We look after landfills, vineyards and small airfields that have a bird problem, and we build our own field kit. I'd like a radio-controlled flying wing with an electric motor that one person can throw from the hand, chase a flock with and bring down on its belly in wet grass. It carries nothing. We need about 20 a year, because they do get broken. Each has to lie whole in a van rack 1,400 mm wide, 600 mm deep and 350 mm high, propeller included.

Ready to fly it should weigh 650 g, since there are often people about. It should reach 15 m/s and stay up for ten minutes (0.17 h) on one 11.1 V pack, which our chargers take, drawing 65 W on average so that the chargers keep up. Pilots will land on one wing tip, so allow for 30 N there. When the nose digs in and stops at 20 g, the battery must stay where it is. I also don't want the propeller near the ground or the thrower's hand.

Aim for €250 in parts and materials per aircraft. Our maker is a small CNC model shop that works from its own stock of sheet and block. It has no hot-wire cutter, and at 20 a year I won't pay for moulds. Assembly is two people at a bench with ordinary hand tools.

## Design

## What the brief comes down to

Four loads size the structure:

- **Tip landing:** 30 N at 600 mm from the centre plane. At the wing root, 25 mm out, that is 30 × 575 = 17.3 N m.
- **Nose stop:** a 115 g pack at 20 g pushes forward with 0.115 × 20 × 9.81 = 23 N.
- **Throw:** I allow 50 N for a hand squeezing the keels, or about 60 N at the former just above it, as the plates lever about the motor box's floor.
- **Elevons at 15 m/s:** the air's pressure is 138 Pa. On all of a 0.018 m² elevon, acting 17 mm behind the hinge, it makes 0.04 N m.

Ten minutes at 65 W takes 11 Wh. A 1.3 Ah pack at 11.1 V holds 14.4 Wh, so a quarter is left.

## A wing that fits the rack whole

The rack is wide enough for a one-piece wing. Removable panels would add joints and weight for nothing, so the panels are glued on.

A straight wing would be simpler, but its elevons would sit close behind the balance point. I sweep the leading edge 30°, which gives the elevons a lever and puts the winglets well aft. The rack's depth limits the sweep. The chord is 300 mm at the root and 151 mm at the tip. With elevons the area is about 0.31 m². At 8 m/s, a fair throw, 740 g needs a lift coefficient of about 0.6.

The section is reflexed and 11% thick, and the tips are washed out.

## Where the propeller can go

| Place | Result |
|---|---|
| Nose | Meets the ground and people first |
| Behind the trailing edge, at chord height | An 8-inch propeller reaches 72 mm below the keels; the motor sits some 130 mm behind the balance point |
| Pylon above the centre | Blades stay 91 mm above the keels' soles and nearly 50 mm above the deck |

The pylon wins. Its motor also stands almost over the balance point. The price is a thrust line about 135 mm above the centre of mass. At an estimated 7 N of full thrust that is 0.95 N m nose down, while the elevons have about 0.4 N m at 8 m/s. So the transmitter mixes throttle to up elevon, and a launch and landing mode holds the motor to 7,000 rpm. There the thrust is about 2.0 N and takes 0.27 N m; at 8,000 rpm, which the program's notes still give and must drop, it would take 0.35 and leave the elevons little for control. Full power is for 12 m/s and more.

Those are thrusts at a standstill. At 7,000 rpm the pitch advances only 11.9 m/s, so at 8 m/s roughly 2.0 × (1 − 8 / 11.9) = 0.7 N is left. At a lift-to-drag ratio of 10 the drag is as much. The aircraft may then not climb, and level flight won't bring it to 12 m/s. As the moment falls with the thrust, a higher limit may do; 7,000 rpm is only where the tests start.

The 180 W outrunner drives the propeller directly. It draws 180 / 11.1 = 16 A from a 25 A controller. At 12,000 rpm a 4-inch pitch advances 20 m/s, which leaves a margin over 15.

## Making a light panel from dense foam

Moulded foam would be lightest, but 20 aircraft cannot pay for a mould. Hot-wire cutting is out too. That leaves the shop's rigid block foam, about five times as dense as hot-wire foam. A solid panel would weigh an estimated 340 g.

So I rout each panel as one core with cells 36 mm wide between 4 mm ribs. The nose, spar web, trailing edge, root and tip stay solid, as does the foam round the servo and joiner. Shrunk polyester film spans the cells and closes the panel against twist.

## Carrying a tip landing

- **Joiner:** a 10 × 8 mm carbon tube, 362 mm long, runs through both side plates. 17,300 N mm / 58 mm³ = 298 MPa, where such tube usually stands 600 or more. An 8 × 6 tube would see 500.
- **Spar caps:** 6 × 0.8 mm carbon strips lie over and under a 9 mm foam web. Where they take over from the joiner, 179 mm out, they are 25 mm apart: 12,630 / (25 × 4.8) = 105 MPa, and carbon strip is as strong as the tube.
- **Yoke:** 6 mm plywood stands between the caps with the joiner through its eye. It passes on 17,300 / 154 = 112 N, or 2 MPa beside the eye, a tenth of what plywood bears.

The joiner's groove is open from above, so that glue reaches its whole length. A foam strip then closes it.

## Moving the elevons

Each elevon has its own 13 g micro servo. A 25 mm tape on top is the hinge, and a 45° bevel underneath lets the elevon go down. The linkage lies above the wing, away from the grass.

The servo arm is 15 mm and the horn 22 mm, so ±50° at the servo gives about ±31°. The torque ratio is lowest at mid-travel: 0.10 N m rated × 22/15 = 0.15 N m, against 0.04 needed. The tape is the elevon's only bearing, and spreads its 138 × 0.018 = 2.5 N over 530 mm. Beside the horn it also takes the pushrod's force, up to the 19 N below, so its grip there is to be tested.

The pushrod sees most force at the end of travel: 0.18 N m at stall / (15 mm × cos 50°) = 19 N. A 2 mm steel wire, 186 mm between pins, buckles at 43 N. At 1.5 mm it would buckle at 14.

## The centre: two plates and a bay

Two 3 mm plywood plates, 44 mm apart, are root ribs, keels and pylon in one. Formers, tray and motor box tie them together. Five notches in each keel give grip, and the estimated balance point, 190 mm behind the nose, lies between the last two. The middle former takes the throw's 60 N on two 4 × 3 mm rims, at 60 / 24 = 2.5 MPa; how the plates bend under it is to be tested.

The pack sits in the nose behind a foam pad and the front former, and can move about 20 mm aft for balance. A thicker pad must then fill the gap, or only the strap holds it at 20 g. A printed hatch hooks under the nose and closes on magnets. A scoop cools the controller, which is lacquered and sleeved, and the belly has a drain.

## Pieces, materials and processes

| Pieces | Material | Process and what it asks |
|---|---|---|
| Wing cores | Rigid foam | Routed from both sides; cell corners of 5 mm radius |
| Plates, formers, tray, yokes, motor box | Plywood, 2 to 6 mm | Routed; inner corners relieved for a 2 mm cutter |
| Elevons | Cedar, the lightest wood in stock | Routed, tapered and bevelled |
| Winglets, nose pad, groove fillers | Foam | Laser-cut flat shapes |
| Centre body, hatch, pod, servo housings and mounts, tip blocks, lead clip | PA12 | Sintered powder; no tools, shells of 0.9 mm (housings 1.2) |
| Pushrods | Stainless 304 | Cut wire, M2 at both ends |

Bought in are the carbon, film, motor, propeller, servos, radio, controller, pack and hardware, about 315 g before screws and wire.

## Leads

The pack's XT60 plug lies on top of it, ahead of the pylon, so power can be pulled 127 mm ahead of the propeller. The hatch's finger tab is nearer, 37 mm ahead of the blades and 30 mm below them, so the motor must first be locked off at the transmitter. As a slip could cost a finger, the pack's lead also needs an arming plug that pulls out from above, ahead of the pylon, before the hatch is touched. The pack and its XT60 fill the bay there, so the hatch must be raised to make room for it. The plug's socket can't sit on the hatch, which only magnets hold down against the pull. A mount on the frame that still lets the pack out, and a way for the leads, have to be worked out. Three motor leads climb the left pylon plate and are held in a clip. Each servo's lead runs to the bay through a straight paper tube of 11.4 mm bore, wide enough for its plug.

## Building and repairing it

1. Thread the battery strap round the tray. Glue the centre body and cross pieces to one plate and close with the other.
2. Pass the joiner and front pin through.
3. Glue the lower cap, yoke, tip blocks, servo mount and conduit into each core. Slide it on, glue along the groove, add the filler and upper cap, and iron on the film.
4. Fit the servo units, elevons, pushrods and winglets.
5. Fit the motor, pod and electronics, then the propeller and pack, join the plugs with the arming plug out, close the hatch and only then, with the motor locked off at the transmitter, push the arming plug in.

With the pushrod unclipped and the lead unplugged, two screws release a servo with its housing. The pod pulls off to reach the motor screws through a port.

## Check against the brief

| Target | Verdict |
|---|---|
| Rack 1,400 × 600 × 350 mm | Met: 1,235 × 539 × 295, propeller upright |
| 650 g | **Missed:** about 740 g estimated; the dense foam and wood cost the difference; 90 g and the weight of the arming plug must come out, first by routing the cores from a lighter foam, whose saving, strength and price are to be worked out |
| 15 m/s | To be tested |
| Ten minutes, 65 W, 11.1 V | Pack voltage met; capacity is enough at 65 W, but the draw is to be tested |
| 30 N on a tip | Joiner, yokes and caps hold on paper; winglets, foam, glue joints and plates to be tested |
| Battery held at 20 g | Former sees about 5 MPa in bending, and plywood takes 20 or more; joints to be tested |
| Propeller clear of ground and hand | Met upright: 91 mm above the soles, with the wing between blades and hand; if it flips on its back, the blades touch first, so the motor must be cut at the transmitter before touchdown. **Missed** at the hatch: its tab is 37 mm ahead of the blades, and the arming plug is still to be worked out |
| Belly landing in wet grass | To be tested; keels, drain and lacquered controller serve it |
| €250 | Not costed, and to be priced before release; mould-free parts and hobby-grade units serve it, but a bought-in foam and the sintered parts may add to it |
| 20 a year, no moulds or hot wire | Met: own parts are routed, laser-cut, sintered or cut from wire |
| Shop's own sheet and block | **Missed** by the PA12 parts: they start as powder, so they must be bought in, if you agree, or redrawn for routing; the pushrods' wire must be bought in too |
| Two people, ordinary hand tools | Met: screwdriver, knife, 2.5 mm hex key, 4 and 8 mm spanners, glue, and irons for film and solder |

The weak spots are the weight and the high thrust line. Flying safely at low speed depends on the transmitter's launch mode being set and tested. So the transmitter starts in that mode and gives full power only while a sprung switch is held. At 7,000 rpm the standing thrust still takes 0.27 of the elevons' 0.4 N m, yet in flight it may be too weak for a climb. So tests must find a limit at which the elevons keep control, the aircraft climbs away from a throw and it gains the 12 m/s for full power. If no single limit does all three, the mode needs a second step.

The aircraft modelled below still lacks the arming plug and the raised hatch to make room for it, and is 90 g too heavy. It shouldn't be released until these, the price, the source of the PA12 parts and the launch mode's limit are settled and all the tests named here passed. May the shop buy in a lighter foam than it stocks, and the sintered parts?

design.py (build123d, millimetres) builds the pieces and their assembly, and ends with product, the parts list, where each made piece names the folder of its shop programs. Its other words: bodies: what moves as one, the first standing still; joins: how the copies of a body hold; joints: a tree, each at 0 in the pose drawn; loops: pins that close a linkage; cables: drawn only; order: each copy with the way it comes from, and how far; show: about six seconds of the product at work; yearly: how many are made in a year; spec: the ratings, loads, sizes and flows of such a product; drives: what moves each axis; balances: it walks, flies, swims or balances. Part 1 of 2:

FILE: design.py
"""X runs to the left tip, y aft from the nose, z up from the keels."""

from functools import cache
from math import atan, atan2, cos, degrees, hypot, pi, radians, sin, tan

from build123d import *


LEFT, RIGHT = 1, -1
SIDES = (LEFT, RIGHT)
PLAY = 0.2  # in routed pockets and bores that are glued
TAB_PLAY, PRINT_PLAY = 0.3, 0.5  # in the plywood's mortises, and across a fit with a printed piece
GRIP = 0.04  # by so much a socket or collet is smaller than what it holds
ON = (Align.CENTER, Align.CENTER, Align.MIN)
UNDER = (Align.CENTER, Align.CENTER, Align.MAX)

# Wing
ROOT_X, ROOT_CHORD, CHORD_Z = 25, 300, 30
TIP_X, TIP_Y, TIP_CHORD, TOE_IN = 600, 336, 151, 4
WASHOUT = 6  # the tip's leading edge lies so much lower than the root's
UPPER_FOIL = [(0, 0), (0, 3.5), (15, 13.1), (50, 6.6)]  # control points, in per cent of the chord
LOWER_FOIL = [(0, 0), (0, -3.8), (15, -4.6), (60, -4.2), (100, 0)]
TIP_SLIM = 0.92  # the tip's upper curve is flatter than the root's
EDGE_T = 3  # the trailing edge is as thick as the elevon
LAND, LAND_SLOPE, REFLEX = 14, 4, 0.15  # the flat for the hinge tape, and the share of the chord that blends into it
HINGE_Z = CHORD_Z + EDGE_T
TIP_REAR = (TIP_X + TIP_CHORD * sin(radians(TOE_IN)), TIP_Y + TIP_CHORD * cos(radians(TOE_IN)))
HINGE_SWEEP = degrees(atan2(TIP_REAR[1] - ROOT_CHORD, TIP_REAR[0] - ROOT_X))
HINGE_LENGTH = hypot(TIP_REAR[1] - ROOT_CHORD, TIP_REAR[0] - ROOT_X)

# Each panel is one foam core. The rigid foam is five times as dense as hot-wire foam, so cells are routed through it between ribs
NOSE_BAND, SPAR_AT, TAIL_BAND = (21, 14), (129, 60), (276, 131)  # behind the leading edge, at root and tip
WEB, RIB, ROOT_RIB, RIB_PITCH, CELLS, CELL_R = 9, 4, 6, 40, 14, 5
CAP_W, CAP_T, CAP_LENGTH, CAP_START, CAP_SUNK = 6, 0.8, 630, 1.5, 1.3  # carbon strips in grooves over and under the spar's web, from the side plate out
JOINER_D, JOINER_BORE, JOINER_LENGTH, JOINER_Y, JOINER_Z = 10, 8, 362, 200, 33.2
YOKE_X, YOKE, YOKE_T = 179, (20, 24), 6  # it stands between the caps where the joiner meets the spar
FILLER_H = (4.5, 7)  # the strip that closes the joiner's groove, at its inner and outer end
PIN_D, PIN_LENGTH, PIN_Y, PIN_Z = 4, 80, 16, 31.5
CONDUIT_D, CONDUIT_BORE, CONDUIT_L, CONDUIT_V, CONDUIT_W = 12, 11.4, 112, 7.5, -2  # straight from the servo's pocket to the bay
TIP_BLOCK, TIP_BLOCK_R = (12, 9), 3  # along the chord and the span
FILM_T = 0.2

# Elevons: u runs outward along the hinge, v aft of it, w up from it
ELEVON_U, ELEVON_TIP_GAP, HINGE_GAP = 79, 1.5, 0.5
ELEVON_LENGTH = round(HINGE_LENGTH) - ELEVON_U - ELEVON_TIP_GAP
ELEVON_ROOT, ELEVON_TIP, ELEVON_RAKE, BEVEL = 25, 43, 5, 2.5
TRIM, THROW = 5, 31
TAPER = 2  # degrees by which the top falls toward the trailing edge
TAPE_W, TAPE_T, TAPE_LENGTH = 25, 0.1, ELEVON_LENGTH - 5

# Linkage: a flat four-bar, square to the hinge
LINK_U, SERVO_V, SERVO_W, SERVO_THROW = 96, -186, 9.5, 50
ARM_R, ARM_TIP, ARM_HUB, LEVER_T, LEVER_END = 15, 21, 7, 1.5, 4
HORN_R, HORN_FOOT, HORN_V, HORN_SEAT = 22, (10, 16), 11, 1.2
LINK_PIN, LINK_HOLE = 1.5, 1.6
ROD_D, ROD_THREAD, ROD_START = 2, 12, 12  # M2 at both ends
CLEVIS_D, CLEVIS_SLOT, CLEVIS_LENGTH, CHEEK_T = 4, 10, 18, 0.5
ROD_SPAN = hypot(SERVO_V, SERVO_W + ARM_R - HORN_R)
ROD_SLOPE = degrees(atan2(HORN_R - SERVO_W - ARM_R, -SERVO_V))
ROD_LENGTH = round(ROD_SPAN) - 2 * ROD_START

# Micro servo, 23 x 12 x 24 with lug holes 28 apart and a spline of 21 teeth
SERVO_L, SERVO_T, SERVO_H, SERVO_OFFSET, TOWER_H = 23, 12, 24, 5.5, 4
LUG_SPAN, LUG_HOLES, LUG_T, LUG_DOWN = 32, 28, 2, 8
LEAD_UP = 3  # the lead leaves the end wall next to the shaft, so far above the base
SPLINE_D, SPLINE_H, SPLINE_TEETH, ARM_OUT = 4.8, 3.5, 21, 4  # the arm's mid-plane lies ARM_OUT beyond the case
LUG_PLACES = [-SERVO_OFFSET + way * LUG_HOLES / 2 for way in (1, -1)]

# Servo housing, from the arm and the shaft
COVER_IN, COVER_OUT, COVER_FRONT, COVER_REAR, COVER_HALF = 38, 9, 24.5, 13.5, 7.5
COVER_R, COVER_EDGE = 4, 2
COVER_WALL, SERVO_SEAT_T, SERVO_PLAY, ARM_SILL = 1.2, 5, 0.3, 5
COVER_SIZE = (COVER_IN + COVER_OUT, COVER_FRONT + COVER_REAR)
MOUNT_U, MOUNT_PITCH, MOUNT_T, MOUNT_OPENING = -22.5, 30.8, 1.2, (35, 20)
LEG_D, LEG_L, BOSS_D, BOSS_SEAT, HEAD_ROOM = 6, 5.5, 7, 2, 4.8
COVER_MIDDLE = ((COVER_OUT - COVER_IN) / 2, (COVER_REAR - COVER_FRONT) / 2)

# Winglets: along the tip chord from its leading edge, and up from it
WINGLET_T, WINGLET_R = 3, 5
WINGLET_TOP = [(171, 115), (207, 118)]
WINGLET_NOSE, WINGLET_HEEL = (0, 1.5), (152.5, 8.5)
WINGLET_SKID = [(0, -1), (25, -8.5), (50, -15), (75, -16), (107, -12), (130, -4.5)]
WINGLET_SCREWS = [(21, 1.5), (108, 6)]
TAPPING_D, TAPPING_PILOT, TAPPING_CLEAR = 2.2, 1.7, 2.5

# Side plates: root section, keel and pylon in one
PLY, FIREWALL_T, TRAY_T = 3, 4, 2
BAY = ROOT_X - PLY  # half the width between the plates
KEEL_START, KEEL_FRONT = 30, [(50, 18.5), (65, 14.5), (80, 9), (95, 4), (110, 1.2), (135, 0)]
KEEL_REAR = [(210, 0), (226, 2), (241, 8), (258, 16.5), (278, 25), (ROOT_CHORD, CHORD_Z)]
NOTCH_Y, NOTCH_PITCH, NOTCH_D, NOTCHES = 154, 10, 6, 5
PYLON_TOP, PYLON_REAR, PYLON_FRONT, RAKE, PYLON_R = 210, 179, 146.5, 19, 8  # the front edge is given at the pod's axis
CUTTER_D, MORTISE = 2, 1.5  # corners are relieved for this cutter; the pylon's mortises are blind
PLATE_WINDOWS = [((171, 33), (22, 10)), ((50, 36), (36, 15)), ((86, 37), (26, 17))]  # place and size
LEAD_WINDOW = (15, CONDUIT_D)  # in line with the wing's conduit

# Pod and motor box
POD_Z, POD_R, POD_NOSE, POD_LENGTH, POD_FLAT = 189, 27, 101.5, 54, 169
FLOOR_Z, BOX_TOP, BOX_REAR, MOTOR_Z = 171, 208, 177, 193
WALL = 0.9  # of the printed shells
BULKHEAD_H, PORT, PORT_R, PORT_UP = 35, 26, 6, 19  # the port takes the pod's spigot, and lets the driver reach the motor screws
SPIGOT_L = 12  # so deep that it binds in the port before the pod can tip off
BOX_TAB, POD_MAGNET_X = 14, 17.5
MAGNET_D, MAGNET_T = 5, 2

# Centre bay
HATCH_FRONT, HATCH_REAR, HATCH_GAP, TONGUE = 20, 190, 0.5, 4.5
RIB_T, RIB_H, RIB_X, SPINE_Y = 1.2, 4, 20.3, 128  # a rib under each edge of the hatch, and one on its middle past the blister
HATCH_MAGNETS, SHELF_Z, SHELF_T, SHELF_L = [(-6, 184.5), (6, 184.5)], 41.5, 3, 10
BLISTER = [(42, 24, 46), (53, 33, 53.5), (65, 36, 57), (88, 36, 57), (104, 33, 54.5), (122, 24, 47)]  # over the XT60: y, width, top
BLISTER_FOOT, BLISTER_R = 34, 4
GRIP_Y, GRIP_L, GRIP_T, GRIP_TOP, GRIP_BEAD = 166, 24, 2, 61, 4.5  # the hatch's finger tab
SCOOP_AT, SCOOP = (11, 124), (12, 22, 5)  # the inlet for the speed controller's air: width, length, height
LEAD_NOTCH = (10.5, 9)  # for the motor leads, and the outlet for that air
DRAIN_AT, DRAIN_D = (15, 92), 4  # at the belly's lowest, behind the left keel
FORMERS = {"front": (23, 23, 41), "middle": (HATCH_REAR, 23.5, 38.3), "rear": (224, 25.5, 38)}  # y of the front face, bottom, top
SHORT_TAB, FORMER_RIM = 7, 4
TRAY_Z, TRAY_TAB, TRAY_TABS = 22.5, 14, (48, 108, 145)
TRAY_FRONT, TRAY_REAR, TRAY_TOP = FORMERS["front"][0] + PLY, 174, TRAY_Z + TRAY_T
PAD_T = 6
BATTERY = (35, 72, 21)
BATTERY_Y = TRAY_FRONT + PAD_T + BATTERY[1] / 2
STRAP_Y, STRAP_W, STRAP_T = 76, 15, 1.5
TRAY_WINDOWS = [(46, (28, 26)), (STRAP_Y, (22, STRAP_W + 3)), (109, (28, 32)), (138, (28, 14))]  # y and size; a finger leads the strap on in the second
HOOK_T = 1  # hook-and-loop pads
RECEIVER, RECEIVER_AT, SERVO_PLUG, PIN_PITCH = (18, 24, 10), (-12.4, 162), (2.5, 14, 7.8), 2.54
PLUG_PLACES = [RECEIVER_AT[0] + k * 2 * PIN_PITCH for k in (-1, 0, 1)]  # right servo, left servo, throttle
AERIAL, AERIAL_AT = (0.8, 40, 7), (155, 39.3)  # on the right plate, away from the carbon and the power leads
XT60, XT60_PITCH = (16, 16, 8), 7.2
XT60_AT = (6, STRAP_Y - 4, TRAY_TOP + BATTERY[2] + STRAP_T + XT60[2] / 2)  # on top of the pack, ahead of the pylon and proud of the deck
ESC, ESC_AT, ESC_BOARD_T, SLEEVE_T = (24, 45, 8), (9.4, 156.5), 1.6, 0.3  # on the tray, 20 clear of the pack and its leads
BULLET_D, BULLET_L, BULLET_PITCH, CLIP_Y, CLIP_Z, CLIP_H = 4.5, 18, 8, 162, 144, 6
JAW_T, JAW_THROAT, JAW_STEM = 0.9, 3.8, 1.6
BULLET_X = BAY - 5
BULLET_PLACES = [CLIP_Y + k * BULLET_PITCH for k in (-1, 0, 1)]

# Outrunner 2828: M3 holes in pairs 16 and 19 apart, shaft 3.17; z runs aft from the firewall
MOTOR_D, MOTOR_FOOT, MOTOR_L, SHAFT_D, SHAFT_END = 28, 5, 28, 3.17, 41
MOTOR_HOLES = [(r * cos(radians(a)), r * sin(radians(a))) for r, a in ((8, 45), (9.5, 135), (8, 225), (9.5, 315))]
STACK_D, STACK_Z, STACK_L, SLOTS, TOOTH_W, POLES = 22, 9, 11, 12, 1.6, 14
BEARING_D, BEARING_W, BEARINGS_Z, TUBE_D = 7.94, 3.57, (1, 17.5), 10  # R2-5 ZZ
COLLET_Z, COLLET_D, CONE_L, STUD_D, STUD_END = 31, 7.4, 6, 5, 53
HUB_Z, HUB_D, HUB_T = 38, 12, 6.5
PROP_D, PROP_PITCH, PROP_ANGLE = 203.2, 101.6, 41  # 8 x 4 inches
BLADE = [(4, 8, 4.5, 0), (12, 10.5, 3.6, 1), (22, 14, 2.8, 2.2), (35, 19, 2.2, 3.3), (50, 21, 1.8, 3.3), (65, 20, 1.5, 3),
         (80, 15, 1.1, 2.3), (91, 10, 0.8, 1.2), (PROP_D / 2, 5, 0.6, 0)]  # radius, chord, thickness, lead of the chord's middle


# Places

def at_hinge(side, u=0, v=0, w=0):
    """Measured from the inner end of the wing's upper trailing edge."""
    return Pos(side * ROOT_X, ROOT_CHORD, HINGE_Z) * Rot(0, 0, side * HINGE_SWEEP) * Pos(side * u, v, w)


def at_elevon(side, u=0):
    return at_hinge(side, u) * Rot(TRIM, 0, 0)


def at_tip(side, along=0, up=0, out=0):
    """On the tip's face: x aft along its chord, y up, z toward the left."""
    return Pos(side * TIP_X, TIP_Y, CHORD_Z - WASHOUT) * Rot(0, 0, -side * TOE_IN) * Plane.YZ.location * Pos(along, up, side * out)


def at_housing(side, u=0, v=0, w=0):
    """Measured from the servo's shaft, in the plane of its arm."""
    return at_hinge(side, LINK_U + u, SERVO_V + v, SERVO_W + w)


def at_mount(side):
    """Under the housing, between its two screws; x points outward."""
    return at_housing(side, MOUNT_U, COVER_MIDDLE[1], -COVER_HALF) * Rot(0, 0, 90 - side * 90)


def at_conduit(side, along=0):
    """On the conduit's axis from the wall of the servo's pocket, z pointing inward."""
    return at_housing(side, -COVER_IN - PRINT_PLAY / 2 - along, CONDUIT_V, CONDUIT_W) * Rot(0, -side * 90, 0)


def at_servo(side):
    """On the servo's shaft at the top of its case, z pointing outward."""
    return at_housing(side, -ARM_OUT) * Rot(0, side * 90, 0)


def at_arm(side):
    return at_servo(side) * Rot(0, 0, 90 + side * 90)


def at_rod(side, along=0):
    """On the pushrod's axis from the pin in the servo arm, z pointing aft."""
    return at_housing(side, w=ARM_R) * Rot(ROD_SLOPE - 90, 0, 0) * Pos(0, 0, along)


def at_rod_ends(side):
    return [at_rod(side), at_rod(side, ROD_SPAN) * Rot(180, 0, 0)]


def at_motor(aft=0):
    return Pos(0, BOX_REAR + aft, MOTOR_Z) * Rot(-90, 0, 0)


def at_rotor(aft=0):
    return at_motor(aft) * Rot(0, 0, PROP_ANGLE - 90)


def across(y, z):
    """On the centre plane, z along the span."""
    return Pos(0, y, z) * Rot(0, 90, 0)


def upright(y, z):
    """A plate across the bay: x along the span, y up, z forward."""
    return Pos(0, y, z) * Rot(90, 0, 0)


def pylon_front(z):
    return PYLON_FRONT + (z - POD_Z) * tan(radians(RAKE))


BULKHEAD_Z = FLOOR_Z + PLY + PLY * sin(radians(RAKE))  # its rear edge stands on the floor
BULKHEAD = Plane(Pos(0, pylon_front(BULKHEAD_Z), BULKHEAD_Z) * Rot(90 - RAKE, 0, 0))
FLOOR_FRONT, ROOF_FRONT = pylon_front(FLOOR_Z + PLY), pylon_front(BOX_TOP) + PLY / cos(radians(RAKE))
FLOOR_L, ROOF_L, FIREWALL_H = BOX_REAR - FLOOR_FRONT, BOX_REAR - FIREWALL_T - ROOF_FRONT, BOX_TOP - FLOOR_Z - PLY
BULKHEAD_TAB_UP = (POD_Z - BULKHEAD_Z) / cos(radians(RAKE))
ESC_PLACE = Pos(*ESC_AT, TRAY_TOP + HOOK_T + SLEEVE_T)
RECEIVER_PLACE = Pos(*RECEIVER_AT, TRAY_TOP + HOOK_T)
PLUG_Y, PLUG_Z = RECEIVER_AT[1] - RECEIVER[1] / 2, TRAY_TOP + HOOK_T + RECEIVER[2] / 2
WINDOW, WINDOW_SEAT = [size + PRINT_PLAY for size in COVER_SIZE], at_housing(LEFT, *COVER_MIDDLE, -COVER_HALF - MOUNT_T)
CONDUIT_RUN = (at_conduit(LEFT).position.X - ROOT_X) / cos(radians(HINGE_SWEEP))  # to the root
CONDUIT_MOUTH = at_conduit(LEFT, CONDUIT_RUN + PLY / 2).position  # in the middle of the side plate
GROOVE_END = YOKE_X - (YOKE_T + PLAY) / 2


def handed(part, side, about=Plane.YZ):
    if side == LEFT:
        return part
    with BuildPart() as other:
        add(part)
        mirror(about=about, mode=Mode.REPLACE)
    return other.part


# The wing

def foil_curves(tip):
    """Control points of the reflexed section's lower and upper curve, aft of and above its leading edge."""
    chord, drop, toe, slim = (TIP_CHORD, WASHOUT, TOE_IN, TIP_SLIM) if tip else (ROOT_CHORD, 0, 0, 1)
    slope = tan(radians(LAND_SLOPE)) * cos(radians(HINGE_SWEEP + toe))
    lower, upper = ([(s * chord / 100, (h * k * chord + s * drop) / 100) for s, h in points] for points, k in ((LOWER_FOIL, 1), (UPPER_FOIL, slim)))
    return lower, upper + [(chord - ahead, drop + EDGE_T + ahead * slope) for ahead in (REFLEX * chord, LAND)]


def foil_plane(tip):
    return Plane(at_tip(LEFT)) if tip else Plane(Pos(ROOT_X, 0, CHORD_Z) * Plane.YZ.location)


@cache
def foil(tip=False):
    lower, upper = foil_curves(tip)
    with BuildLine() as back:
        Bezier(*upper)
        Polyline(upper[-1], (lower[-1][0], lower[-1][1] + EDGE_T), lower[-1])
    with BuildLine() as belly:
        Bezier(*lower)
    return Face(Wire(back.edges() + belly.edges()))


def skin_point(aft, upper, inset=0, tip=False):
    """The point of a section's upper or lower skin so far behind its leading edge, moved inward by inset."""
    curve = Edge.make_bezier(*foil_curves(tip)[upper])
    point = curve.find_intersection_points(Axis((aft, 0, 0), (0, 1, 0)))[0]
    return Vector(aft, point.Y + (-inset if upper else inset) / curve.tangent_at(point).X)


def root_point(y, upper, inset=0):
    """(y, z) on the root section."""
    return y, CHORD_Z + skin_point(y, upper, inset).Y


@cache
def root_section():
    return foil().moved(Pos(0, CHORD_Z))


@cache
def wing_skin():
    with BuildPart() as skin:
        loft([foil_plane(tip) * foil(tip) for tip in (False, True)], ruled=True)
    return skin.part


def fence(band, way, clear=0):
    """An upright plane along the span, so far behind the leading edge at root and tip; it faces aft (way 1) or forward (-1)."""
    root, tip = Vector(ROOT_X, band[0]), at_tip(LEFT, band[1]).position
    return Plane(root, z_dir=way * Vector(root.Y - tip.Y, tip.X - root.X)).offset(clear)


@cache
def cells():
    """The cells in plan. Nose, spar, trailing edge, root and tip stay solid, and so does the foam round the servo, the joiner and the yoke."""
    nose, tail, before_spar, behind_spar = fence(NOSE_BAND, 1), fence(TAIL_BAND, -1), fence(SPAR_AT, -1, WEB / 2), fence(SPAR_AT, 1, WEB / 2)
    before_joiner, behind_joiner = (Plane((0, JOINER_Y, 0), z_dir=(0, way, 0)).offset(JOINER_D / 2 + RIB) for way in (-1, 1))
    behind_yoke = Plane((0, JOINER_Y, 0), z_dir=(0, 1, 0)).offset((YOKE[0] + YOKE_T) / 2 + RIB)
    beside_servo, before_servo = Plane(at_conduit(LEFT, RIB)), Plane(at_housing(LEFT, v=-COVER_FRONT - RIB) * Rot(90, 0, 0))
    beyond_servo = Plane(at_housing(LEFT, COVER_OUT + RIB) * Rot(0, 90, 0))
    servo_bay = int((YOKE_X - ROOT_X - ROOT_RIB) // RIB_PITCH)
    bounds = [(k, [nose, before_spar, beside_servo]) for k in range(servo_bay)] + [(servo_bay, [nose, before_servo])]
    bounds += [(k, [behind_spar, before_joiner]) for k in range(servo_bay - 1)]
    bounds += [(k, [behind_yoke if k == servo_bay else behind_joiner, tail]) for k in range(servo_bay + 1)]
    bounds += [(k, walls) for k in range(servo_bay + 1, CELLS) for walls in ([nose, before_spar, beyond_servo], [behind_spar, tail])]
    outlines = []
    for k, walls in bounds:
        with BuildSketch() as cell:
            with Locations((ROOT_X + ROOT_RIB + k * RIB_PITCH + CELL_R, 0)):
                Rectangle(RIB_PITCH - RIB - 2 * CELL_R, TIP_REAR[1], align=Align.MIN)
            for wall in walls:
                split(bisect_by=wall.offset(CELL_R))
            offset(amount=CELL_R)
        outlines.append(cell.face())
    return outlines


def at_groove(side, upper):
    """The floor of a cap's groove at the root: x along the spar, y level."""
    root, tip = (foil_plane(end).from_local_coords(skin_point(aft, upper, CAP_SUNK, end)) for end, aft in zip((False, True), SPAR_AT))
    start, way = (Vector(side * v.X, v.Y, v.Z) for v in (root, tip - root))
    level = Vector(-way.Y, way.X)
    return Plane(start, x_dir=way, z_dir=way.cross(level) if upper else level.cross(way)).location


def at_cap(side, upper):
    return at_groove(side, upper) * Pos(CAP_START, 0, (CAP_T + PLAY) / 2)


def tip_notch(rear, play=0):
    """A tip block in plan, running on past the tip."""
    with BuildSketch(Plane.XY.offset(-at_tip(LEFT).position.Z)) as notch:
        with Locations(Pos(at_tip(LEFT, WINGLET_SCREWS[rear][0]).position) * Rot(0, 0, -TOE_IN)):
            RectangleRounded(2 * (TIP_BLOCK[1] + play), TIP_BLOCK[0] + 2 * play, TIP_BLOCK_R + play)
    return notch.face()


@cache
def wing_core():
    outlines, notches = cells(), [tip_notch(rear, PLAY) for rear in (False, True)]
    with BuildPart() as core:
        add(wing_skin())
        extrude([*outlines, *notches], amount=2 * CHORD_Z, dir=(0, 0, 1), mode=Mode.SUBTRACT)
        with Locations([at_groove(LEFT, upper) * Pos(-CAP_W, 0, 0) for upper in (False, True)]):
            Box(CAP_LENGTH + 4 * CAP_W, CAP_W + PLAY, 2 * CAP_SUNK, align=(Align.MIN, Align.CENTER, Align.MIN), mode=Mode.SUBTRACT)
        with BuildSketch(Plane.YZ):  # the joiner's groove is open from above, so that the glue reaches all along it
            with Locations((JOINER_Y, JOINER_Z + CHORD_Z / 2)):
                SlotCenterToCenter(CHORD_Z, JOINER_D + PLAY, rotation=90)
        extrude(amount=YOKE_X, mode=Mode.SUBTRACT)
        with BuildSketch():
            with Locations((YOKE_X, JOINER_Y)):
                SlotCenterToCenter(YOKE[0], YOKE_T + PLAY, rotation=90)
        extrude(amount=2 * CHORD_Z, mode=Mode.SUBTRACT)
        with BuildSketch(Plane(WINDOW_SEAT)):  # the servo's pocket
            RectangleRounded(*WINDOW, COVER_R)
        extrude(amount=CHORD_Z, mode=Mode.SUBTRACT)
        with BuildSketch(Plane(WINDOW_SEAT)):  # the spare lead lies under the servo
            RectangleRounded(*MOUNT_OPENING, CELL_R)
        extrude(amount=-CHORD_Z, mode=Mode.SUBTRACT)
        with Locations([at_mount(LEFT) * Pos(0, end * MOUNT_PITCH / 2) for end in (1, -1)]):
            Cylinder((LEG_D + PRINT_PLAY) / 2, LEG_L + PRINT_PLAY, align=UNDER, mode=Mode.SUBTRACT)
        with Locations(at_conduit(LEFT, -COVER_R)):
            Cylinder((CONDUIT_D + PLAY) / 2, CONDUIT_RUN + CONDUIT_D, align=ON, mode=Mode.SUBTRACT)
        with Locations(across(PIN_Y, PIN_Z) * Rot(0, 0, 90)):
            Cylinder((PIN_D + PLAY) / 2, PIN_LENGTH / 2 + 1, align=ON, mode=Mode.SUBTRACT)
    return core.part


@cache
def covering():
    """Film, ironed on from the lower trailing edge round the nose and shrunk tight: it spans the cells, and closes the panel against twist."""
    sections = []
    for tip in (False, True):
        with BuildSketch() as section:
            with BuildLine():
                for points, up in zip(foil_curves(tip), (-1, 1)):
                    outer = [(x - FILM_T * (k < 2), y + up * FILM_T * (k > 0)) for k, (x, y) in enumerate(points)]
                    Bezier(*points)
                    Bezier(*outer)
                    Line(points[-1], outer[-1])
            make_face()
        sections.append(foil_plane(tip) * section.sketch)
    with BuildPart() as film:
        loft(sections, ruled=True)
        with BuildSketch(Plane(WINDOW_SEAT)):
            RectangleRounded(*WINDOW, COVER_R)
        extrude(amount=20, mode=Mode.SUBTRACT)
    return film.part


def make_left_covering():
    return covering()


def make_right_covering():
    return handed(covering(), RIGHT)


def make_left_wing_core():
    return wing_core()


def make_right_wing_core():
    return handed(wing_core(), RIGHT)


def make_spar_cap():
    with BuildPart() as cap:
        Box(CAP_LENGTH, CAP_W, CAP_T, align=(Align.MIN, Align.CENTER, Align.CENTER))
    return cap.part


def make_joiner():
    with BuildPart() as tube:
        Cylinder(JOINER_D / 2, JOINER_LENGTH)
        chamfer(tube.edges().filter_by(GeomType.CIRCLE), 0.4)
        Hole(JOINER_BORE / 2)
    return tube.part


def make_spar_yoke():
    """Both caps are glued across its edges and the joiner into its eye, so the spar's load goes from carbon to carbon through plywood."""
    with BuildPart() as yoke:
        with BuildSketch():
            Rectangle(*YOKE)
            Circle((JOINER_D + PLAY) / 2, mode=Mode.SUBTRACT)
        extrude(amount=YOKE_T / 2, both=True)
    return yoke.part


def make_groove_filler():
    """Glued in over the joiner, from the side plate to the yoke."""
    length = GROOVE_END - ROOT_X - PLAY
    with BuildPart() as filler:
        with BuildSketch():
            Polygon((0, 0), (length, 0), (length, FILLER_H[1]), (0, FILLER_H[0]), align=None)
        extrude(amount=JOINER_D / 2, both=True)
    return filler.part


def make_lead_conduit():
    """The servo's plug, 8.2 across its corners, is pushed through it to the bay."""
    with BuildPart() as tube:
        Cylinder(CONDUIT_D / 2, CONDUIT_L, align=ON)
        Hole(CONDUIT_BORE / 2)
    return tube.part


def make_locating_pin():
    with BuildPart() as pin:
        Cylinder(PIN_D / 2, PIN_LENGTH)
        chamfer(pin.edges().filter_by(GeomType.CIRCLE), 0.4)
    return pin.part


@cache
def tip_block(rear):
    """Fills a notch in the solid tip, just under both skins, and takes a winglet screw."""
    skin, outline = wing_skin(), tip_notch(rear)
    with BuildPart() as block:
        extrude(outline, amount=2 * CHORD_Z, dir=(0, 0, 1))
        split(bisect_by=Plane(at_tip(LEFT, out=-PLAY / 2)), keep=Keep.BOTTOM)
        for shift in (PLAY, -PLAY):
            add(skin.moved(Pos(0, 0, shift)), mode=Mode.INTERSECT)
        with Locations(at_tip(LEFT, *WINGLET_SCREWS[rear])):
            Hole(TAPPING_PILOT / 2, 2 * TIP_BLOCK[1])
    return block.part


def make_left_front_tip_block():
    return tip_block(False)


def make_left_rear_tip_block():
    return tip_block(True)


def make_right_front_tip_block():
    return handed(tip_block(False), RIGHT)


def make_right_rear_tip_block():
    return handed(tip_block(True), RIGHT)


def make_winglet():
    with BuildPart() as winglet:
        with BuildSketch() as outline:
            with BuildLine():
                Spline(*WINGLET_SKID, WINGLET_HEEL)
                Polyline(WINGLET_HEEL, *WINGLET_TOP[::-1], WINGLET_NOSE, WINGLET_SKID[0])
            make_face()
            fillet(outline.vertices().sort_by(Axis.Y)[-2:], WINGLET_R)
            with Locations(*WINGLET_SCREWS):
                Circle(TAPPING_CLEAR / 2, mode=Mode.SUBTRACT)
        extrude(amount=WINGLET_T / 2, both=True)
    return winglet.part


# Elevons and their linkage

def elevon(side):
    """Built about the hinge line, its underside at z = -EDGE_T."""
    with BuildPart() as strip:
        with BuildSketch():
            Polygon((0, HINGE_GAP), (ELEVON_LENGTH, HINGE_GAP), (ELEVON_LENGTH + ELEVON_RAKE, ELEVON_TIP), (0, ELEVON_ROOT), align=None)
        extrude(amount=-EDGE_T)
        with BuildSketch(Plane.YZ):  # bevelled underneath, so that it can go down
            Polygon((HINGE_GAP, -EDGE_T), (HINGE_GAP + BEVEL, -EDGE_T), (HINGE_GAP, BEVEL - EDGE_T), align=None)
        extrude(amount=ELEVON_LENGTH + ELEVON_RAKE, mode=Mode.SUBTRACT)
        split(bisect_by=Plane.XY.rotated((-TAPER, 0, 0)), keep=Keep.BOTTOM)
        with BuildSketch():  # seat for the horn's foot
            with Locations((LINK_U - ELEVON_U, HORN_V)):
                RectangleRounded(HORN_FOOT[0] + PLAY, HORN_FOOT[1] + PLAY, CUTTER_D + PLAY / 2)
        extrude(amount=-HORN_SEAT, mode=Mode.SUBTRACT)
    return handed(strip.part, side)


def make_left_elevon():
    return elevon(LEFT)


def make_right_elevon():
    return elevon(RIGHT)


def hinge_tape(side):
    """Half on the wing's land, half on the elevon, cut round the horn."""
    half = TAPE_W / 2
    under = [(-half, half * tan(radians(LAND_SLOPE))), (0, 0), (half, half * tan(radians(TRIM - TAPER)))]
    with BuildPart() as tape:
        with BuildSketch(Plane.YZ):
            Polygon(*under, *((v, w + TAPE_T) for v, w in under[::-1]), align=None)
        extrude(amount=TAPE_LENGTH)
        with Locations((LINK_U - ELEVON_U, HORN_V)):
            Box(HORN_FOOT[0] + 1, HORN_FOOT[1] + 1, 5, mode=Mode.SUBTRACT)
    return handed(tape.part, side)


def make_left_hinge_tape():
    return hinge_tape(LEFT)


def make_right_hinge_tape():
    return hinge_tape(RIGHT)


def make_horn():
    """Its eye stands over the hinge line when the elevon is at its trim."""
    eye = (HORN_R * sin(radians(TRIM)), HORN_R * cos(radians(TRIM)))
    with BuildPart() as horn:
        with BuildSketch(Plane.XY.offset(-HORN_SEAT)):
            with Locations((0, HORN_V)):
                RectangleRounded(*HORN_FOOT, CUTTER_D)
        extrude(amount=LEVER_T)
        with BuildSketch(Plane.YZ):
            Polygon((HORN_V - HORN_FOOT[1] / 2 + 1, 0), (HORN_V + HORN_FOOT[1] / 2 - 1, 0), (eye[0] + 1.7, eye[1] + 1), (eye[0] - 1.9, eye[1] - 0.5), align=None)
            with Locations(eye):
                Circle(LEVER_END / 2)
                Circle(LINK_HOLE / 2, mode=Mode.SUBTRACT)
        extrude(amount=LEVER_T / 2, both=True)
    return horn.part


def make_pushrod():
    with BuildPart() as rod:
        Cylinder(ROD_D / 2, ROD_LENGTH, align=ON)
        chamfer(rod.edges().filter_by(GeomType.CIRCLE), 0.3)
    return rod.part


def make_clevis():
    """Its pin lies along x at the origin; the cheeks spring apart to go over a lever."""
    with BuildPart() as clevis:
        with Locations((0, 0, CLEVIS_SLOT)):
            Cylinder(CLEVIS_D / 2, CLEVIS_LENGTH - CLEVIS_SLOT, align=ON)
        with BuildSketch(Plane.YZ.offset((LEVER_T + PLAY) / 2)):
            with Locations((0, CLEVIS_SLOT / 2)):
                SlotCenterToCenter(CLEVIS_SLOT, CLEVIS_D - 0.6, rotation=90)
        extrude(amount=CHEEK_T)
        mirror(about=Plane.YZ)
        Cylinder(LINK_PIN / 2, LEVER_T + PLAY + CHEEK_T, rotation=(0, 90, 0))
        with Locations((0, 0, CLEVIS_SLOT)):
            Cylinder(ROD_D / 2, CLEVIS_LENGTH, align=ON, mode=Mode.SUBTRACT)
    return clevis.part


def make_servo_case():
    with BuildPart() as case:
        with Locations((0, -SERVO_OFFSET, -TOWER_H)):
            Box(SERVO_T, SERVO_L, SERVO_H, align=UNDER)
        fillet(case.edges().filter_by(Axis.Z), 1)
        with BuildSketch():  # over the gear train
            Circle(SERVO_T / 2 - 0.3)
            with Locations((0, -SERVO_T / 2)):
                Circle(SERVO_T / 4)
        extrude(amount=-TOWER_H)
        with BuildSketch(Plane.XY.offset(-LUG_DOWN)):
            with Locations((0, -SERVO_OFFSET)):
                RectangleRounded(SERVO_T, LUG_SPAN, 1)
            with Locations([(0, y) for y in LUG_PLACES]):
                Circle(TAPPING_D / 2 + 0.1, mode=Mode.SUBTRACT)
        extrude(amount=-LUG_T)
        Cylinder(SPLINE_D / 2 + 0.03, TOWER_H, align=UNDER, mode=Mode.SUBTRACT)
    return case.part


@cache
def spline_section():
    with BuildSketch() as teeth:
        Polygon(*(Vector(SPLINE_D / 2 - 0.25 * (k % 2), 0).rotate(Axis.Z, k * 180 / SPLINE_TEETH) for k in range(2 * SPLINE_TEETH)), align=None)
    return teeth.sketch


def make_servo_output():
    teeth = spline_section()
    with BuildPart() as output:
        Cylinder(SPLINE_D / 2, TOWER_H, align=UNDER)
        extrude(teeth, amount=SPLINE_H, dir=(0, 0, 1))
        with Locations((0, 0, SPLINE_H)):
            Hole(1, 5)
    return output.part


def make_servo_arm():
    teeth, top = spline_section(), ARM_OUT + LEVER_T / 2
    with BuildPart() as arm:
        with BuildSketch(Plane.XY.offset(top)):
            Polygon((0, -ARM_HUB / 2 + 0.5), (ARM_TIP - LEVER_END / 2, -LEVER_END / 2), (ARM_TIP - LEVER_END / 2, LEVER_END / 2), (0, ARM_HUB / 2 - 0.5), align=None)
            with Locations((ARM_TIP - LEVER_END / 2, 0)):
                Circle(LEVER_END / 2)
            with Locations([(ARM_R + k * 3, 0) for k in (-1, 0, 1)]):
                Circle(LINK_HOLE / 2, mode=Mode.SUBTRACT)
        extrude(amount=-LEVER_T)
        with Locations((0, 0, top)):
            Cylinder(ARM_HUB / 2, top - 0.5, align=UNDER)
            Hole(1.1)
        extrude(teeth, amount=SPLINE_H, dir=(0, 0, 1), mode=Mode.SUBTRACT)
    return arm.part


@cache
def servo_housing():
    """A hood that takes the servo from below, lead and all, with a seat for its lugs. Two screws let it out of the wing with the servo."""
    seat = -ARM_OUT - LUG_DOWN - LUG_T
    with BuildPart() as housing:
        with BuildSketch(Plane.XY.offset(-COVER_HALF)):
            with Locations(COVER_MIDDLE):
                RectangleRounded(*COVER_SIZE, COVER_R)
        extrude(amount=2 * COVER_HALF)
        fillet(housing.edges().group_by(Axis.Z)[-1], COVER_EDGE)
        with BuildSketch(Plane.XY.offset(-COVER_HALF)):  # hollow behind the seat
            with Locations((seat - SERVO_SEAT_T, COVER_MIDDLE[1])):
                RectangleRounded(COVER_IN + seat - SERVO_SEAT_T - COVER_WALL, COVER_SIZE[1] - 2 * COVER_WALL, COVER_R - COVER_WALL, align=(Align.MAX, Align.CENTER))
        extrude(amount=2 * COVER_HALF - COVER_WALL, mode=Mode.SUBTRACT)
        with Locations([(MOUNT_U, COVER_MIDDLE[1] + end * MOUNT_PITCH / 2, -COVER_HALF) for end in (1, -1)]):
            Cylinder(BOSS_D / 2, 2 * COVER_HALF - COVER_WALL, align=ON)
            Hole(TAPPING_CLEAR / 2 + 0.1)
            with Locations((0, 0, BOSS_SEAT)):
                Cylinder(HEAD_ROOM / 2, 2 * COVER_HALF, align=ON, mode=Mode.SUBTRACT)
        for width, length in ((LUG_SPAN, COVER_OUT - seat), (SERVO_L, -SERVO_SEAT_T)):  # for the lugs and for the case
            with BuildSketch(Plane.YZ.offset(seat)):
                with Locations((-SERVO_OFFSET, SERVO_T / 2 + SERVO_PLAY)):
                    Rectangle(width + 2 * SERVO_PLAY, 2 * COVER_HALF, align=(Align.CENTER, Align.MAX))
            extrude(amount=length, mode=Mode.SUBTRACT)
        with BuildSketch(Plane.YZ.offset(seat)):
            with Locations([(y, 0) for y in LUG_PLACES]):
                Circle(TAPPING_PILOT / 2)
        extrude(amount=-SERVO_SEAT_T, mode=Mode.SUBTRACT)
        with Locations((-ARM_OUT, -SERVO_OFFSET - LUG_SPAN / 2 - SERVO_PLAY, ARM_SILL)):  # the arm swings here
            Box(*COVER_SIZE, COVER_HALF, align=Align.MIN, mode=Mode.SUBTRACT)
        with Locations((-COVER_IN, CONDUIT_V, -COVER_HALF)):  # the lead goes out to the conduit
            Box(2 * COVER_R, CONDUIT_D, COVER_HALF + CONDUIT_W + CONDUIT_BORE / 2, align=ON, mode=Mode.SUBTRACT)
    return housing.part


def make_left_servo_housing():
    return servo_housing()


def make_right_servo_housing():
    return handed(servo_housing(), RIGHT)


def make_servo_mount():
    """A frame glued to the floor of the pocket in solid foam, with two sunk bosses; the housing bears on z = 0."""
    with BuildPart() as mount:
        with BuildSketch():
            with Locations((COVER_MIDDLE[0] - MOUNT_U, 0)):
                RectangleRounded(*COVER_SIZE, COVER_R)
                RectangleRounded(*MOUNT_OPENING, CELL_R, mode=Mode.SUBTRACT)
        extrude(amount=-MOUNT_T)
        with GridLocations(1, MOUNT_PITCH, 1, 2):
            Cylinder(LEG_D / 2, LEG_L, align=UNDER)
            Hole(TAPPING_PILOT / 2)
    return mount.part


# Plywood frame

@cache
def mortise(length, thickness):
    """Room for a tab, its corners relieved for the cutter."""
    with BuildSketch() as slot:
        Rectangle(length + TAB_PLAY, thickness + TAB_PLAY)
        with GridLocations(length + TAB_PLAY - 0.7 * CUTTER_D, thickness + TAB_PLAY - 0.7 * CUTTER_D, 2, 2):
            Circle(0.55 * CUTTER_D)
    return slot.sketch


def tabbed(height, tabs, tab, reach):
    """A plate as wide as the bay, from y = 0 up, with tabs at these heights on both edges."""
    with BuildSketch() as plate:
        Rectangle(2 * BAY, height, align=(Align.CENTER, Align.MIN))
        with Locations([(0, y) for y in tabs]):
            with GridLocations(2 * BAY - 0.2 * CUTTER_D, tab + 1.1 * CUTTER_D, 2, 2):
                Circle(0.55 * CUTTER_D, mode=Mode.SUBTRACT)
                with Locations((0, 0)):
                    Rectangle(0.2 * CUTTER_D, 1.1 * CUTTER_D, mode=Mode.SUBTRACT)
            Rectangle(2 * (BAY + reach - TAB_PLAY), tab)
    return plate.sketch


@cache
def side_plate():
    """Its inner face is z = 0; x runs aft and y up."""
    section, belly = root_section(), root_point(KEEL_START, False)
    slope = root_point(KEEL_START + 1, False)[1] - belly[1]
    bulkhead_tab = BULKHEAD.from_local_coords((0, BULKHEAD_TAB_UP, -PLY / 2))
    through = [(mortise(SHORT_TAB, PLY), (y + PLY / 2, (low + high) / 2), 90) for y, low, high in FORMERS.values()]
    through += [(mortise(TRAY_TAB, TRAY_T), (y, TRAY_Z + TRAY_T / 2), 0) for y in TRAY_TABS]
    blind = [(mortise(BOX_TAB, PLY), (FLOOR_FRONT + FLOOR_L / 2, FLOOR_Z + PLY / 2), 0),
             (mortise(SHORT_TAB, PLY), (ROOF_FRONT + ROOF_L / 2, BOX_TOP - PLY / 2), 0),
             (mortise(BOX_TAB, FIREWALL_T), (BOX_REAR - FIREWALL_T / 2, BOX_TOP - FIREWALL_H / 2), 90),
             (mortise(BOX_TAB, PLY), (bulkhead_tab.Y, bulkhead_tab.Z), 90 - RAKE)]
    with BuildPart() as plate:
        with BuildSketch() as outline:
            add(section)
            with BuildLine():
                Spline(belly, *KEEL_FRONT, tangents=((1, slope), (1, 0)))
                Line(KEEL_FRONT[-1], KEEL_REAR[0])
                Spline(*KEEL_REAR, tangents=((1, 0), (1, 0.15)))
                Polyline(KEEL_REAR[-1], (KEEL_START, HINGE_Z), belly)
            make_face()
            with Locations([(NOTCH_Y + k * NOTCH_PITCH, 0) for k in range(NOTCHES)]):
                Circle(NOTCH_D / 2, mode=Mode.SUBTRACT)
            Polygon((pylon_front(HINGE_Z), HINGE_Z), (PYLON_REAR, HINGE_Z), (PYLON_REAR, PYLON_TOP), (pylon_front(PYLON_TOP), PYLON_TOP), align=None)
            fillet(outline.vertices().group_by(Axis.Y)[-1].sort_by(Axis.X)[0], PYLON_R)
            fillet(outline.vertices().filter_by_position(Axis.Y, SHELF_Z, 2 * CHORD_Z), PYLON_R)
            for y, z, d in ((JOINER_Y, JOINER_Z, JOINER_D), (PIN_Y, PIN_Z, PIN_D)):
                with Locations((y, z)):
                    Circle((d + PLAY) / 2, mode=Mode.SUBTRACT)
            for place, size in [*PLATE_WINDOWS, ((CONDUIT_MOUTH.Y, CONDUIT_MOUTH.Z), LEAD_WINDOW)]:
                with Locations(place):
                    SlotOverall(*size, mode=Mode.SUBTRACT)
        extrude(amount=PLY, dir=(0, 0, 1))
        for slots, depth in ((through, PLY), (blind, MORTISE)):
            with BuildSketch():
                for slot, place, angle in slots:
                    with Locations(place):
                        add(slot, rotation=angle)
            extrude(amount=depth, dir=(0, 0, 1), mode=Mode.SUBTRACT)
    return plate.part


def make_left_side_plate():
    return side_plate()


def make_right_side_plate():
    return handed(side_plate(), RIGHT, Plane.XY)


def former(name, window):
    _, low, high = FORMERS[name]
    blank = tabbed(high - low, [(high - low) / 2], SHORT_TAB, PLY)
    with BuildPart() as plate:
        with BuildSketch():
            add(blank)
            if window:
                with Locations((0, (high - low) / 2)):
                    SlotOverall(2 * (BAY - 1.5 * FORMER_RIM), high - low - 2 * FORMER_RIM, mode=Mode.SUBTRACT)
        extrude(amount=-PLY)
    return plate.part


def make_front_former():
    return former("front", window=False)


def make_middle_former():
    return former("middle", window=True)


def make_rear_former():
    return former("rear", window=True)


def make_battery_tray():
    blank = tabbed(TRAY_REAR - TRAY_FRONT, [y - TRAY_FRONT for y in TRAY_TABS], TRAY_TAB, PLY)
    with BuildPart() as tray:
        with BuildSketch():
            add(blank)
            with Locations([(side * BAY, STRAP_Y - TRAY_FRONT) for side in SIDES]):  # the strap comes up beside the pack
                RectangleRounded(2 * BAY - BATTERY[0], STRAP_W + 3, 0.6 * CUTTER_D, mode=Mode.SUBTRACT)
            for y, size in TRAY_WINDOWS:
                with Locations((0, y - TRAY_FRONT)):
                    RectangleRounded(*size, 5, mode=Mode.SUBTRACT)
        extrude(amount=TRAY_T)
    return tray.part


def make_pod_floor():
    blank = tabbed(FLOOR_L, [FLOOR_L / 2], BOX_TAB, MORTISE)
    with BuildPart() as floor:
        extrude(blank, amount=PLY, dir=(0, 0, 1))
    return floor.part


def make_pod_roof():
    blank = tabbed(ROOF_L, [ROOF_L / 2], SHORT_TAB, MORTISE)
    with BuildPart() as roof:
        extrude(blank, amount=PLY, dir=(0, 0, 1))
    return roof.part


def make_firewall():
    """The motor's face is z = 0."""
    blank = tabbed(FIREWALL_H, [FIREWALL_H / 2], BOX_TAB, MORTISE)
    with BuildPart() as firewall:
        with BuildSketch():
            add(blank)
            with Locations((0, MOTOR_Z - FLOOR_Z - PLY)):
                Circle(3.5, mode=Mode.SUBTRACT)  # clears the shaft's circlip
                with Locations([(x, -y) for x, y in MOTOR_HOLES]):
                    Circle(3.4 / 2, mode=Mode.SUBTRACT)
        extrude(amount=FIREWALL_T)
    return firewall.part


def make_pod_bulkhead():
    blank = tabbed(BULKHEAD_H, [BULKHEAD_TAB_UP], BOX_TAB, MORTISE)
    with BuildPart() as bulkhead:
        with BuildSketch():
            add(blank)
            with Locations((0, PORT_UP)):
                RectangleRounded(PORT, PORT, PORT_R, mode=Mode.SUBTRACT)
        extrude(amount=-PLY)
        with Locations([(side * POD_MAGNET_X, BULKHEAD_TAB_UP) for side in SIDES]):
            Hole((MAGNET_D + PLAY) / 2, MAGNET_T)
    return bulkhead.part


# Printed shells

def egg(inset):
    with BuildPart() as body:
        with BuildSketch(Plane.XY.offset(POD_Z)):
            with Locations((0, POD_NOSE + POD_LENGTH)):
                Ellipse(POD_R - inset, POD_LENGTH - inset)
            split(bisect_by=Plane.YZ)
        revolve(axis=Axis((0, 0, POD_Z), (0, 1, 0)))
        split(bisect_by=BULKHEAD.offset(inset))
        split(bisect_by=Plane.XY.offset(POD_FLAT + inset))
    return body.part


def make_pod_fairing():
    outside, room = egg(0), egg(WALL)
    with BuildPart() as pod:
        add(outside)
        add(room, mode=Mode.SUBTRACT)
        with BuildSketch(BULKHEAD):  # spigot
            with Locations((0, PORT_UP)):
                RectangleRounded(PORT - PRINT_PLAY, PORT - PRINT_PLAY, PORT_R - PRINT_PLAY / 2)
        extrude(amount=-SPIGOT_L)
        chamfer(pod.faces().sort_by(Axis(BULKHEAD.origin, BULKHEAD.z_dir))[0].edges(), 0.5)
        with BuildSketch(BULKHEAD.offset(WALL)):
            with Locations((0, PORT_UP)):
                RectangleRounded(PORT - 3.2, PORT - 3.2, PORT_R - 1.6)
        extrude(amount=-SPIGOT_L - WALL, mode=Mode.SUBTRACT)
        with Locations([BULKHEAD.location * Pos(side * POD_MAGNET_X, BULKHEAD_TAB_UP) for side in SIDES]):
            Cylinder(MAGNET_D / 2 + 1.2, MAGNET_T + WALL, align=ON)
            Cylinder((MAGNET_D + PRINT_PLAY) / 2, MAGNET_T, align=ON, mode=Mode.SUBTRACT)
    return pod.part


@cache
def lining():
    """The inside of the centre body's skin, as far aft as it is hollow."""
    stations = [4, 7, 12, 20, 32, 50, 75, 110, 150, 190, 230, 260, 280]
    back, belly = ([root_point(y, upper, WALL) for y in stations] for upper in (True, False))
    with BuildSketch() as inside:
        with BuildLine():
            Spline(*back)
            Spline(*belly)
            Line(back[0], belly[0])
            Line(back[-1], belly[-1])
        make_face()
    return inside.sketch


def make_centre_body():
    """The root section as a thin shell between the plates, open on top for the hatch."""
    section, inside = root_section(), lining()
    sleeves = [(y, z, d + PRINT_PLAY, root_point(y, False, WALL / 2)[1]) for y, z, d in ((PIN_Y, PIN_Z, PIN_D), (JOINER_Y, JOINER_Z, JOINER_D))]
    deck = root_point(HATCH_REAR + PLY, True, WALL / 2)[1]
    with BuildPart() as body:
        with BuildSketch(Plane.YZ):
            add(section)
            add(inside, mode=Mode.SUBTRACT)
            with Locations((HATCH_FRONT, CHORD_Z)):
                Rectangle(HATCH_REAR - HATCH_FRONT, CHORD_Z, align=Align.MIN, mode=Mode.SUBTRACT)
            for y, z, bore, foot in sleeves:  # the pin and the joiner locate it
                with Locations((y, z)):
                    Rectangle(WALL, z - foot, align=(Align.CENTER, Align.MAX))
                    Circle(bore / 2 + WALL)
                    Circle(bore / 2, mode=Mode.SUBTRACT)
            with Locations((HATCH_REAR, SHELF_Z - SHELF_T)):
                Rectangle(PLY, deck - SHELF_Z + SHELF_T, align=Align.MIN)
        extrude(amount=BAY - TAB_PLAY / 2, both=True)
        with Locations((0, HATCH_REAR, SHELF_Z)):  # shelf for the hatch's magnets
            Box(2 * LEAD_NOTCH[0], SHELF_L, SHELF_T, align=(Align.CENTER, Align.MAX, Align.MAX))
        with Locations([(*at, SHELF_Z) for at in HATCH_MAGNETS]):
            Cylinder((MAGNET_D + PRINT_PLAY) / 2, MAGNET_T, align=UNDER, mode=Mode.SUBTRACT)
        with Locations(DRAIN_AT):
            Cylinder(DRAIN_D / 2, CHORD_Z, align=ON, mode=Mode.SUBTRACT)
    return body.part


def blister(inset):
    with BuildPart() as bulge:
        for y, width, top in BLISTER:
            with BuildSketch(Plane(upright(y, BLISTER_FOOT))):
                RectangleRounded(width - 2 * inset, top - inset - BLISTER_FOOT, BLISTER_R - inset, align=(Align.CENTER, Align.MIN))
        loft()
    return bulge.part


def scoop(inset):
    """A wedge on the hatch with its mouth forward."""
    (x, y), (width, length, height) = SCOOP_AT, SCOOP
    lip, heel = root_point(y, True, inset - height), root_point(y + length, True, inset + WALL / 2)
    with BuildPart() as wedge:
        with BuildSketch(Plane.YZ.offset(x)):
            Polygon(lip, (y, SHELF_Z), (y + length, SHELF_Z), heel, align=None)
        extrude(amount=width / 2 - inset, both=True)
    return wedge.part

def make_hatch():
    """Its tongue goes under the nose, magnets hold its tail down, and ribs keep it straight in the wing's suction. It is lifted by its tab."""
    section, inside = root_section(), lining()
    bulges, hollows = [blister(0), scoop(0)], [blister(WALL), scoop(WALL)]
    front, rear, ledge = HATCH_FRONT + HATCH_GAP, HATCH_REAR - HATCH_GAP, FORMERS["front"][2]
    tip, under = HATCH_FRONT - TONGUE, WALL + PRINT_PLAY / 2
    tongue = [root_point(tip, True, under), root_point(tip, True, under + WALL), (front + 1, ledge), (TRAY_FRONT, ledge),
              root_point(TRAY_FRONT, True, WALL / 2), root_point(front, True, WALL / 2), root_point(front, True, under)]
    pad = [(rear, SHELF_Z), root_point(rear, True, WALL / 2), root_point(HATCH_REAR - SHELF_L, True, WALL / 2), (HATCH_REAR - SHELF_L, SHELF_Z)]
    with BuildPart() as hatch:
        with BuildSketch(Plane.YZ):
            add(section)
            with Locations((front, CHORD_Z)):
                Rectangle(rear - front, CHORD_Z, align=Align.MIN, mode=Mode.INTERSECT)
        extrude(amount=BAY - HATCH_GAP, both=True)
        add(bulges)
        with BuildSketch(Plane.YZ.offset(-GRIP_T / 2)):
            with Locations((GRIP_Y, GRIP_TOP - GRIP_BEAD / 2)):
                Rectangle(GRIP_L, GRIP_TOP - SHELF_Z, align=(Align.CENTER, Align.MAX))
        extrude(amount=GRIP_T)
        with BuildSketch(Plane.XZ.offset(-GRIP_Y)):
            with Locations((0, GRIP_TOP - GRIP_BEAD / 2)):
                Circle(GRIP_BEAD / 2)
        extrude(amount=GRIP_L / 2, both=True)
        with BuildSketch(Plane.YZ):
            add(inside)
        extrude(amount=BAY, both=True, mode=Mode.SUBTRACT)
        add(hollows, mode=Mode.SUBTRACT)
        with BuildSketch(Plane.YZ):
            Polygon(*tongue, align=None)
        extrude(amount=BAY - HATCH_GAP, both=True)
        with BuildSketch(Plane.YZ):
            Polygon(*pad, align=None)
        extrude(amount=LEAD_NOTCH[0], both=True)
        for x, start in ((-RIB_X, TRAY_FRONT - 1), (0, SPINE_Y), (RIB_X, TRAY_FRONT - 1)):
            with BuildSketch(Plane.YZ.offset(x)):
                add(inside.moved(Pos(0, WALL / 2)))
                add(inside.moved(Pos(0, -RIB_H)), mode=Mode.SUBTRACT)
                with Locations((start, SHELF_Z)):
                    Rectangle(rear - start, CHORD_Z, align=Align.MIN, mode=Mode.INTERSECT)
            extrude(amount=RIB_T / 2, both=True)
        with Locations([(*at, SHELF_Z) for at in HATCH_MAGNETS]):
            Cylinder((MAGNET_D + PRINT_PLAY) / 2, MAGNET_T, align=ON, mode=Mode.SUBTRACT)
        with BuildSketch(Plane.XY.offset(SHELF_Z)):
            with Locations((BAY, HATCH_REAR)):
                RectangleRounded(2 * (BAY - LEAD_NOTCH[0]), 2 * LEAD_NOTCH[1], 3)
        extrude(amount=10, mode=Mode.SUBTRACT)
    return hatch.part


def make_lead_clip():
    """The three bullets snap into its jaws, which keep the leads against the pylon and clear of the rotor."""
    r, throat = BULLET_D / 2, JAW_THROAT / 2
    with BuildPart() as clip:
        with BuildSketch():
            with Locations((BAY - BULLET_X, 0)):
                Rectangle(WALL, 3 * BULLET_PITCH, align=(Align.MAX, Align.CENTER))
            with GridLocations(1, BULLET_PITCH, 1, 3):
                Rectangle(BAY - BULLET_X, JAW_STEM, align=(Align.MIN, Align.CENTER))
                Circle(r + JAW_T)
                Circle(r, mode=Mode.SUBTRACT)
                Polygon((0, -throat), (0, throat), (-0.7 * r, throat), (-2 * r, 2 * throat), (-2 * r, -2 * throat), (-0.7 * r, -throat), align=None, mode=Mode.SUBTRACT)
        extrude(amount=CLIP_H / 2, both=True)
    return clip.part


def make_nose_pad():
    with BuildPart() as pad:
        with BuildSketch():
            RectangleRounded(BATTERY[0] + 5, FORMERS["front"][2] - TRAY_TOP, 1, align=(Align.CENTER, Align.MIN))
        extrude(amount=-PAD_T)
    return pad.part


# Propeller drive

def make_motor_stator():
    with BuildPart() as stator:
        Cylinder(MOTOR_D / 2, MOTOR_FOOT, align=ON)
        chamfer(stator.edges().sort_by(Axis.Z)[0], 1.5)
        Cylinder(TUBE_D / 2, BEARINGS_Z[1] + BEARING_W, align=ON)
        with BuildSketch(Plane.XY.offset(STACK_Z)):
            Circle(STACK_D / 2)
            Circle(STACK_D / 2 - 0.9, mode=Mode.SUBTRACT)
            with PolarLocations(STACK_D / 2, SLOTS, 180 / SLOTS):
                Rectangle(3, 1.2, mode=Mode.SUBTRACT)
            with PolarLocations(STACK_D / 2 - 0.5, SLOTS):
                Rectangle(STACK_D / 2 - 3, TOOTH_W, align=(Align.MAX, Align.CENTER))
            Circle(TUBE_D / 2 + 1)
        extrude(amount=STACK_L)
        Hole(BEARING_D / 2 - 1)
        Cylinder(BEARING_D / 2, BEARINGS_Z[0] + BEARING_W, align=ON, mode=Mode.SUBTRACT)
        with Locations((0, 0, BEARINGS_Z[1])):
            Cylinder(BEARING_D / 2, BEARING_W, align=ON, mode=Mode.SUBTRACT)
        with Locations(*MOTOR_HOLES):
            Cylinder(1.5, MOTOR_FOOT, align=ON, mode=Mode.SUBTRACT)
    return stator.part


def make_motor_winding():
    with BuildPart() as winding:
        with PolarLocations((TUBE_D + STACK_D) / 4, SLOTS):
            with Locations((0, 0, STACK_Z + STACK_L / 2)):
                Box(3.6, TOOTH_W + 1.5, STACK_L + 3)
                Box(3.6, TOOTH_W, STACK_L, mode=Mode.SUBTRACT)
        with BuildSketch(Plane.XY.offset(STACK_Z - 1)):  # the links between the coils
            Circle(TUBE_D / 2 + 2)
            Circle(TUBE_D / 2, mode=Mode.SUBTRACT)
        extrude(amount=-1)
    return winding.part


def make_motor_bearing():
    with BuildPart() as bearing:
        Cylinder(BEARING_D / 2, BEARING_W, align=ON)
        Hole(SHAFT_D / 2 + 0.015)
    return bearing.part


def make_motor_rotor():
    """Bell, magnets, shaft and circlip."""
    r, shaft, rim, can, seat = MOTOR_D / 2, SHAFT_D / 2, MOTOR_FOOT + 0.6, MOTOR_L - 4.5, BEARINGS_Z[1] + BEARING_W + 0.05
    with BuildPart() as rotor:
        with BuildSketch(Plane.XZ):
            Polygon((0, -1), (shaft, -1), (shaft, BEARINGS_Z[0] - 0.65), (2.7, BEARINGS_Z[0] - 0.65), (2.7, BEARINGS_Z[0] - 0.05), (shaft, BEARINGS_Z[0] - 0.05),
                    (shaft, seat), (2.5, seat), (4, MOTOR_L - 2), (r - 5.5, MOTOR_L - 2), (r - 1, can - 0.6), (r - 1, rim), (r, rim), (r, can), (r - 5, MOTOR_L),
                    (4, MOTOR_L), (4, MOTOR_L + 2), (shaft, MOTOR_L + 2), (shaft, SHAFT_END - 0.3), (shaft - 0.3, SHAFT_END), (0, SHAFT_END), align=None)
        revolve(axis=Axis.Z)
        with PolarLocations(STACK_D / 2 + 0.25, POLES):
            with Locations((0, 0, STACK_Z)):
                Box(2, 4.2, STACK_L, align=(Align.MIN, Align.CENTER, Align.MIN))
        with PolarLocations(r - 5.5, 5):
            with Locations((0, 0, can - 1)):
                Cylinder(2.7, 6, align=ON, mode=Mode.SUBTRACT)
    return rotor.part


def make_collet():
    """With an M5 stud. The nut draws its four jaws into the cone, and so onto the shaft of 3.17."""
    bore = SHAFT_END - COLLET_Z + 1
    with BuildPart() as collet:
        Cylinder(STUD_D / 2, STUD_END - COLLET_Z, align=ON)
        chamfer(collet.edges().sort_by(Axis.Z)[-1], 0.6)
        Cone(COLLET_D / 2, STUD_D / 2, CONE_L, align=ON)
        Cylinder((SHAFT_D - GRIP) / 2, bore, align=ON, mode=Mode.SUBTRACT)
        with PolarLocations(0, 2, 0, 180):
            Box(COLLET_D, 0.5, bore - 2, align=ON, mode=Mode.SUBTRACT)
    return collet.part


def make_drive_cone():
    with BuildPart() as cone:
        with Locations((0, 0, 1)):
            Cylinder(HUB_D / 2 - 0.5, HUB_Z - COLLET_Z - 1, align=ON)
        chamfer(cone.edges().sort_by(Axis.Z)[0], 1)
        Hole(STUD_D / 2 + 0.05)
        Cone(COLLET_D / 2, STUD_D / 2, CONE_L, align=ON, mode=Mode.SUBTRACT)
    return cone.part
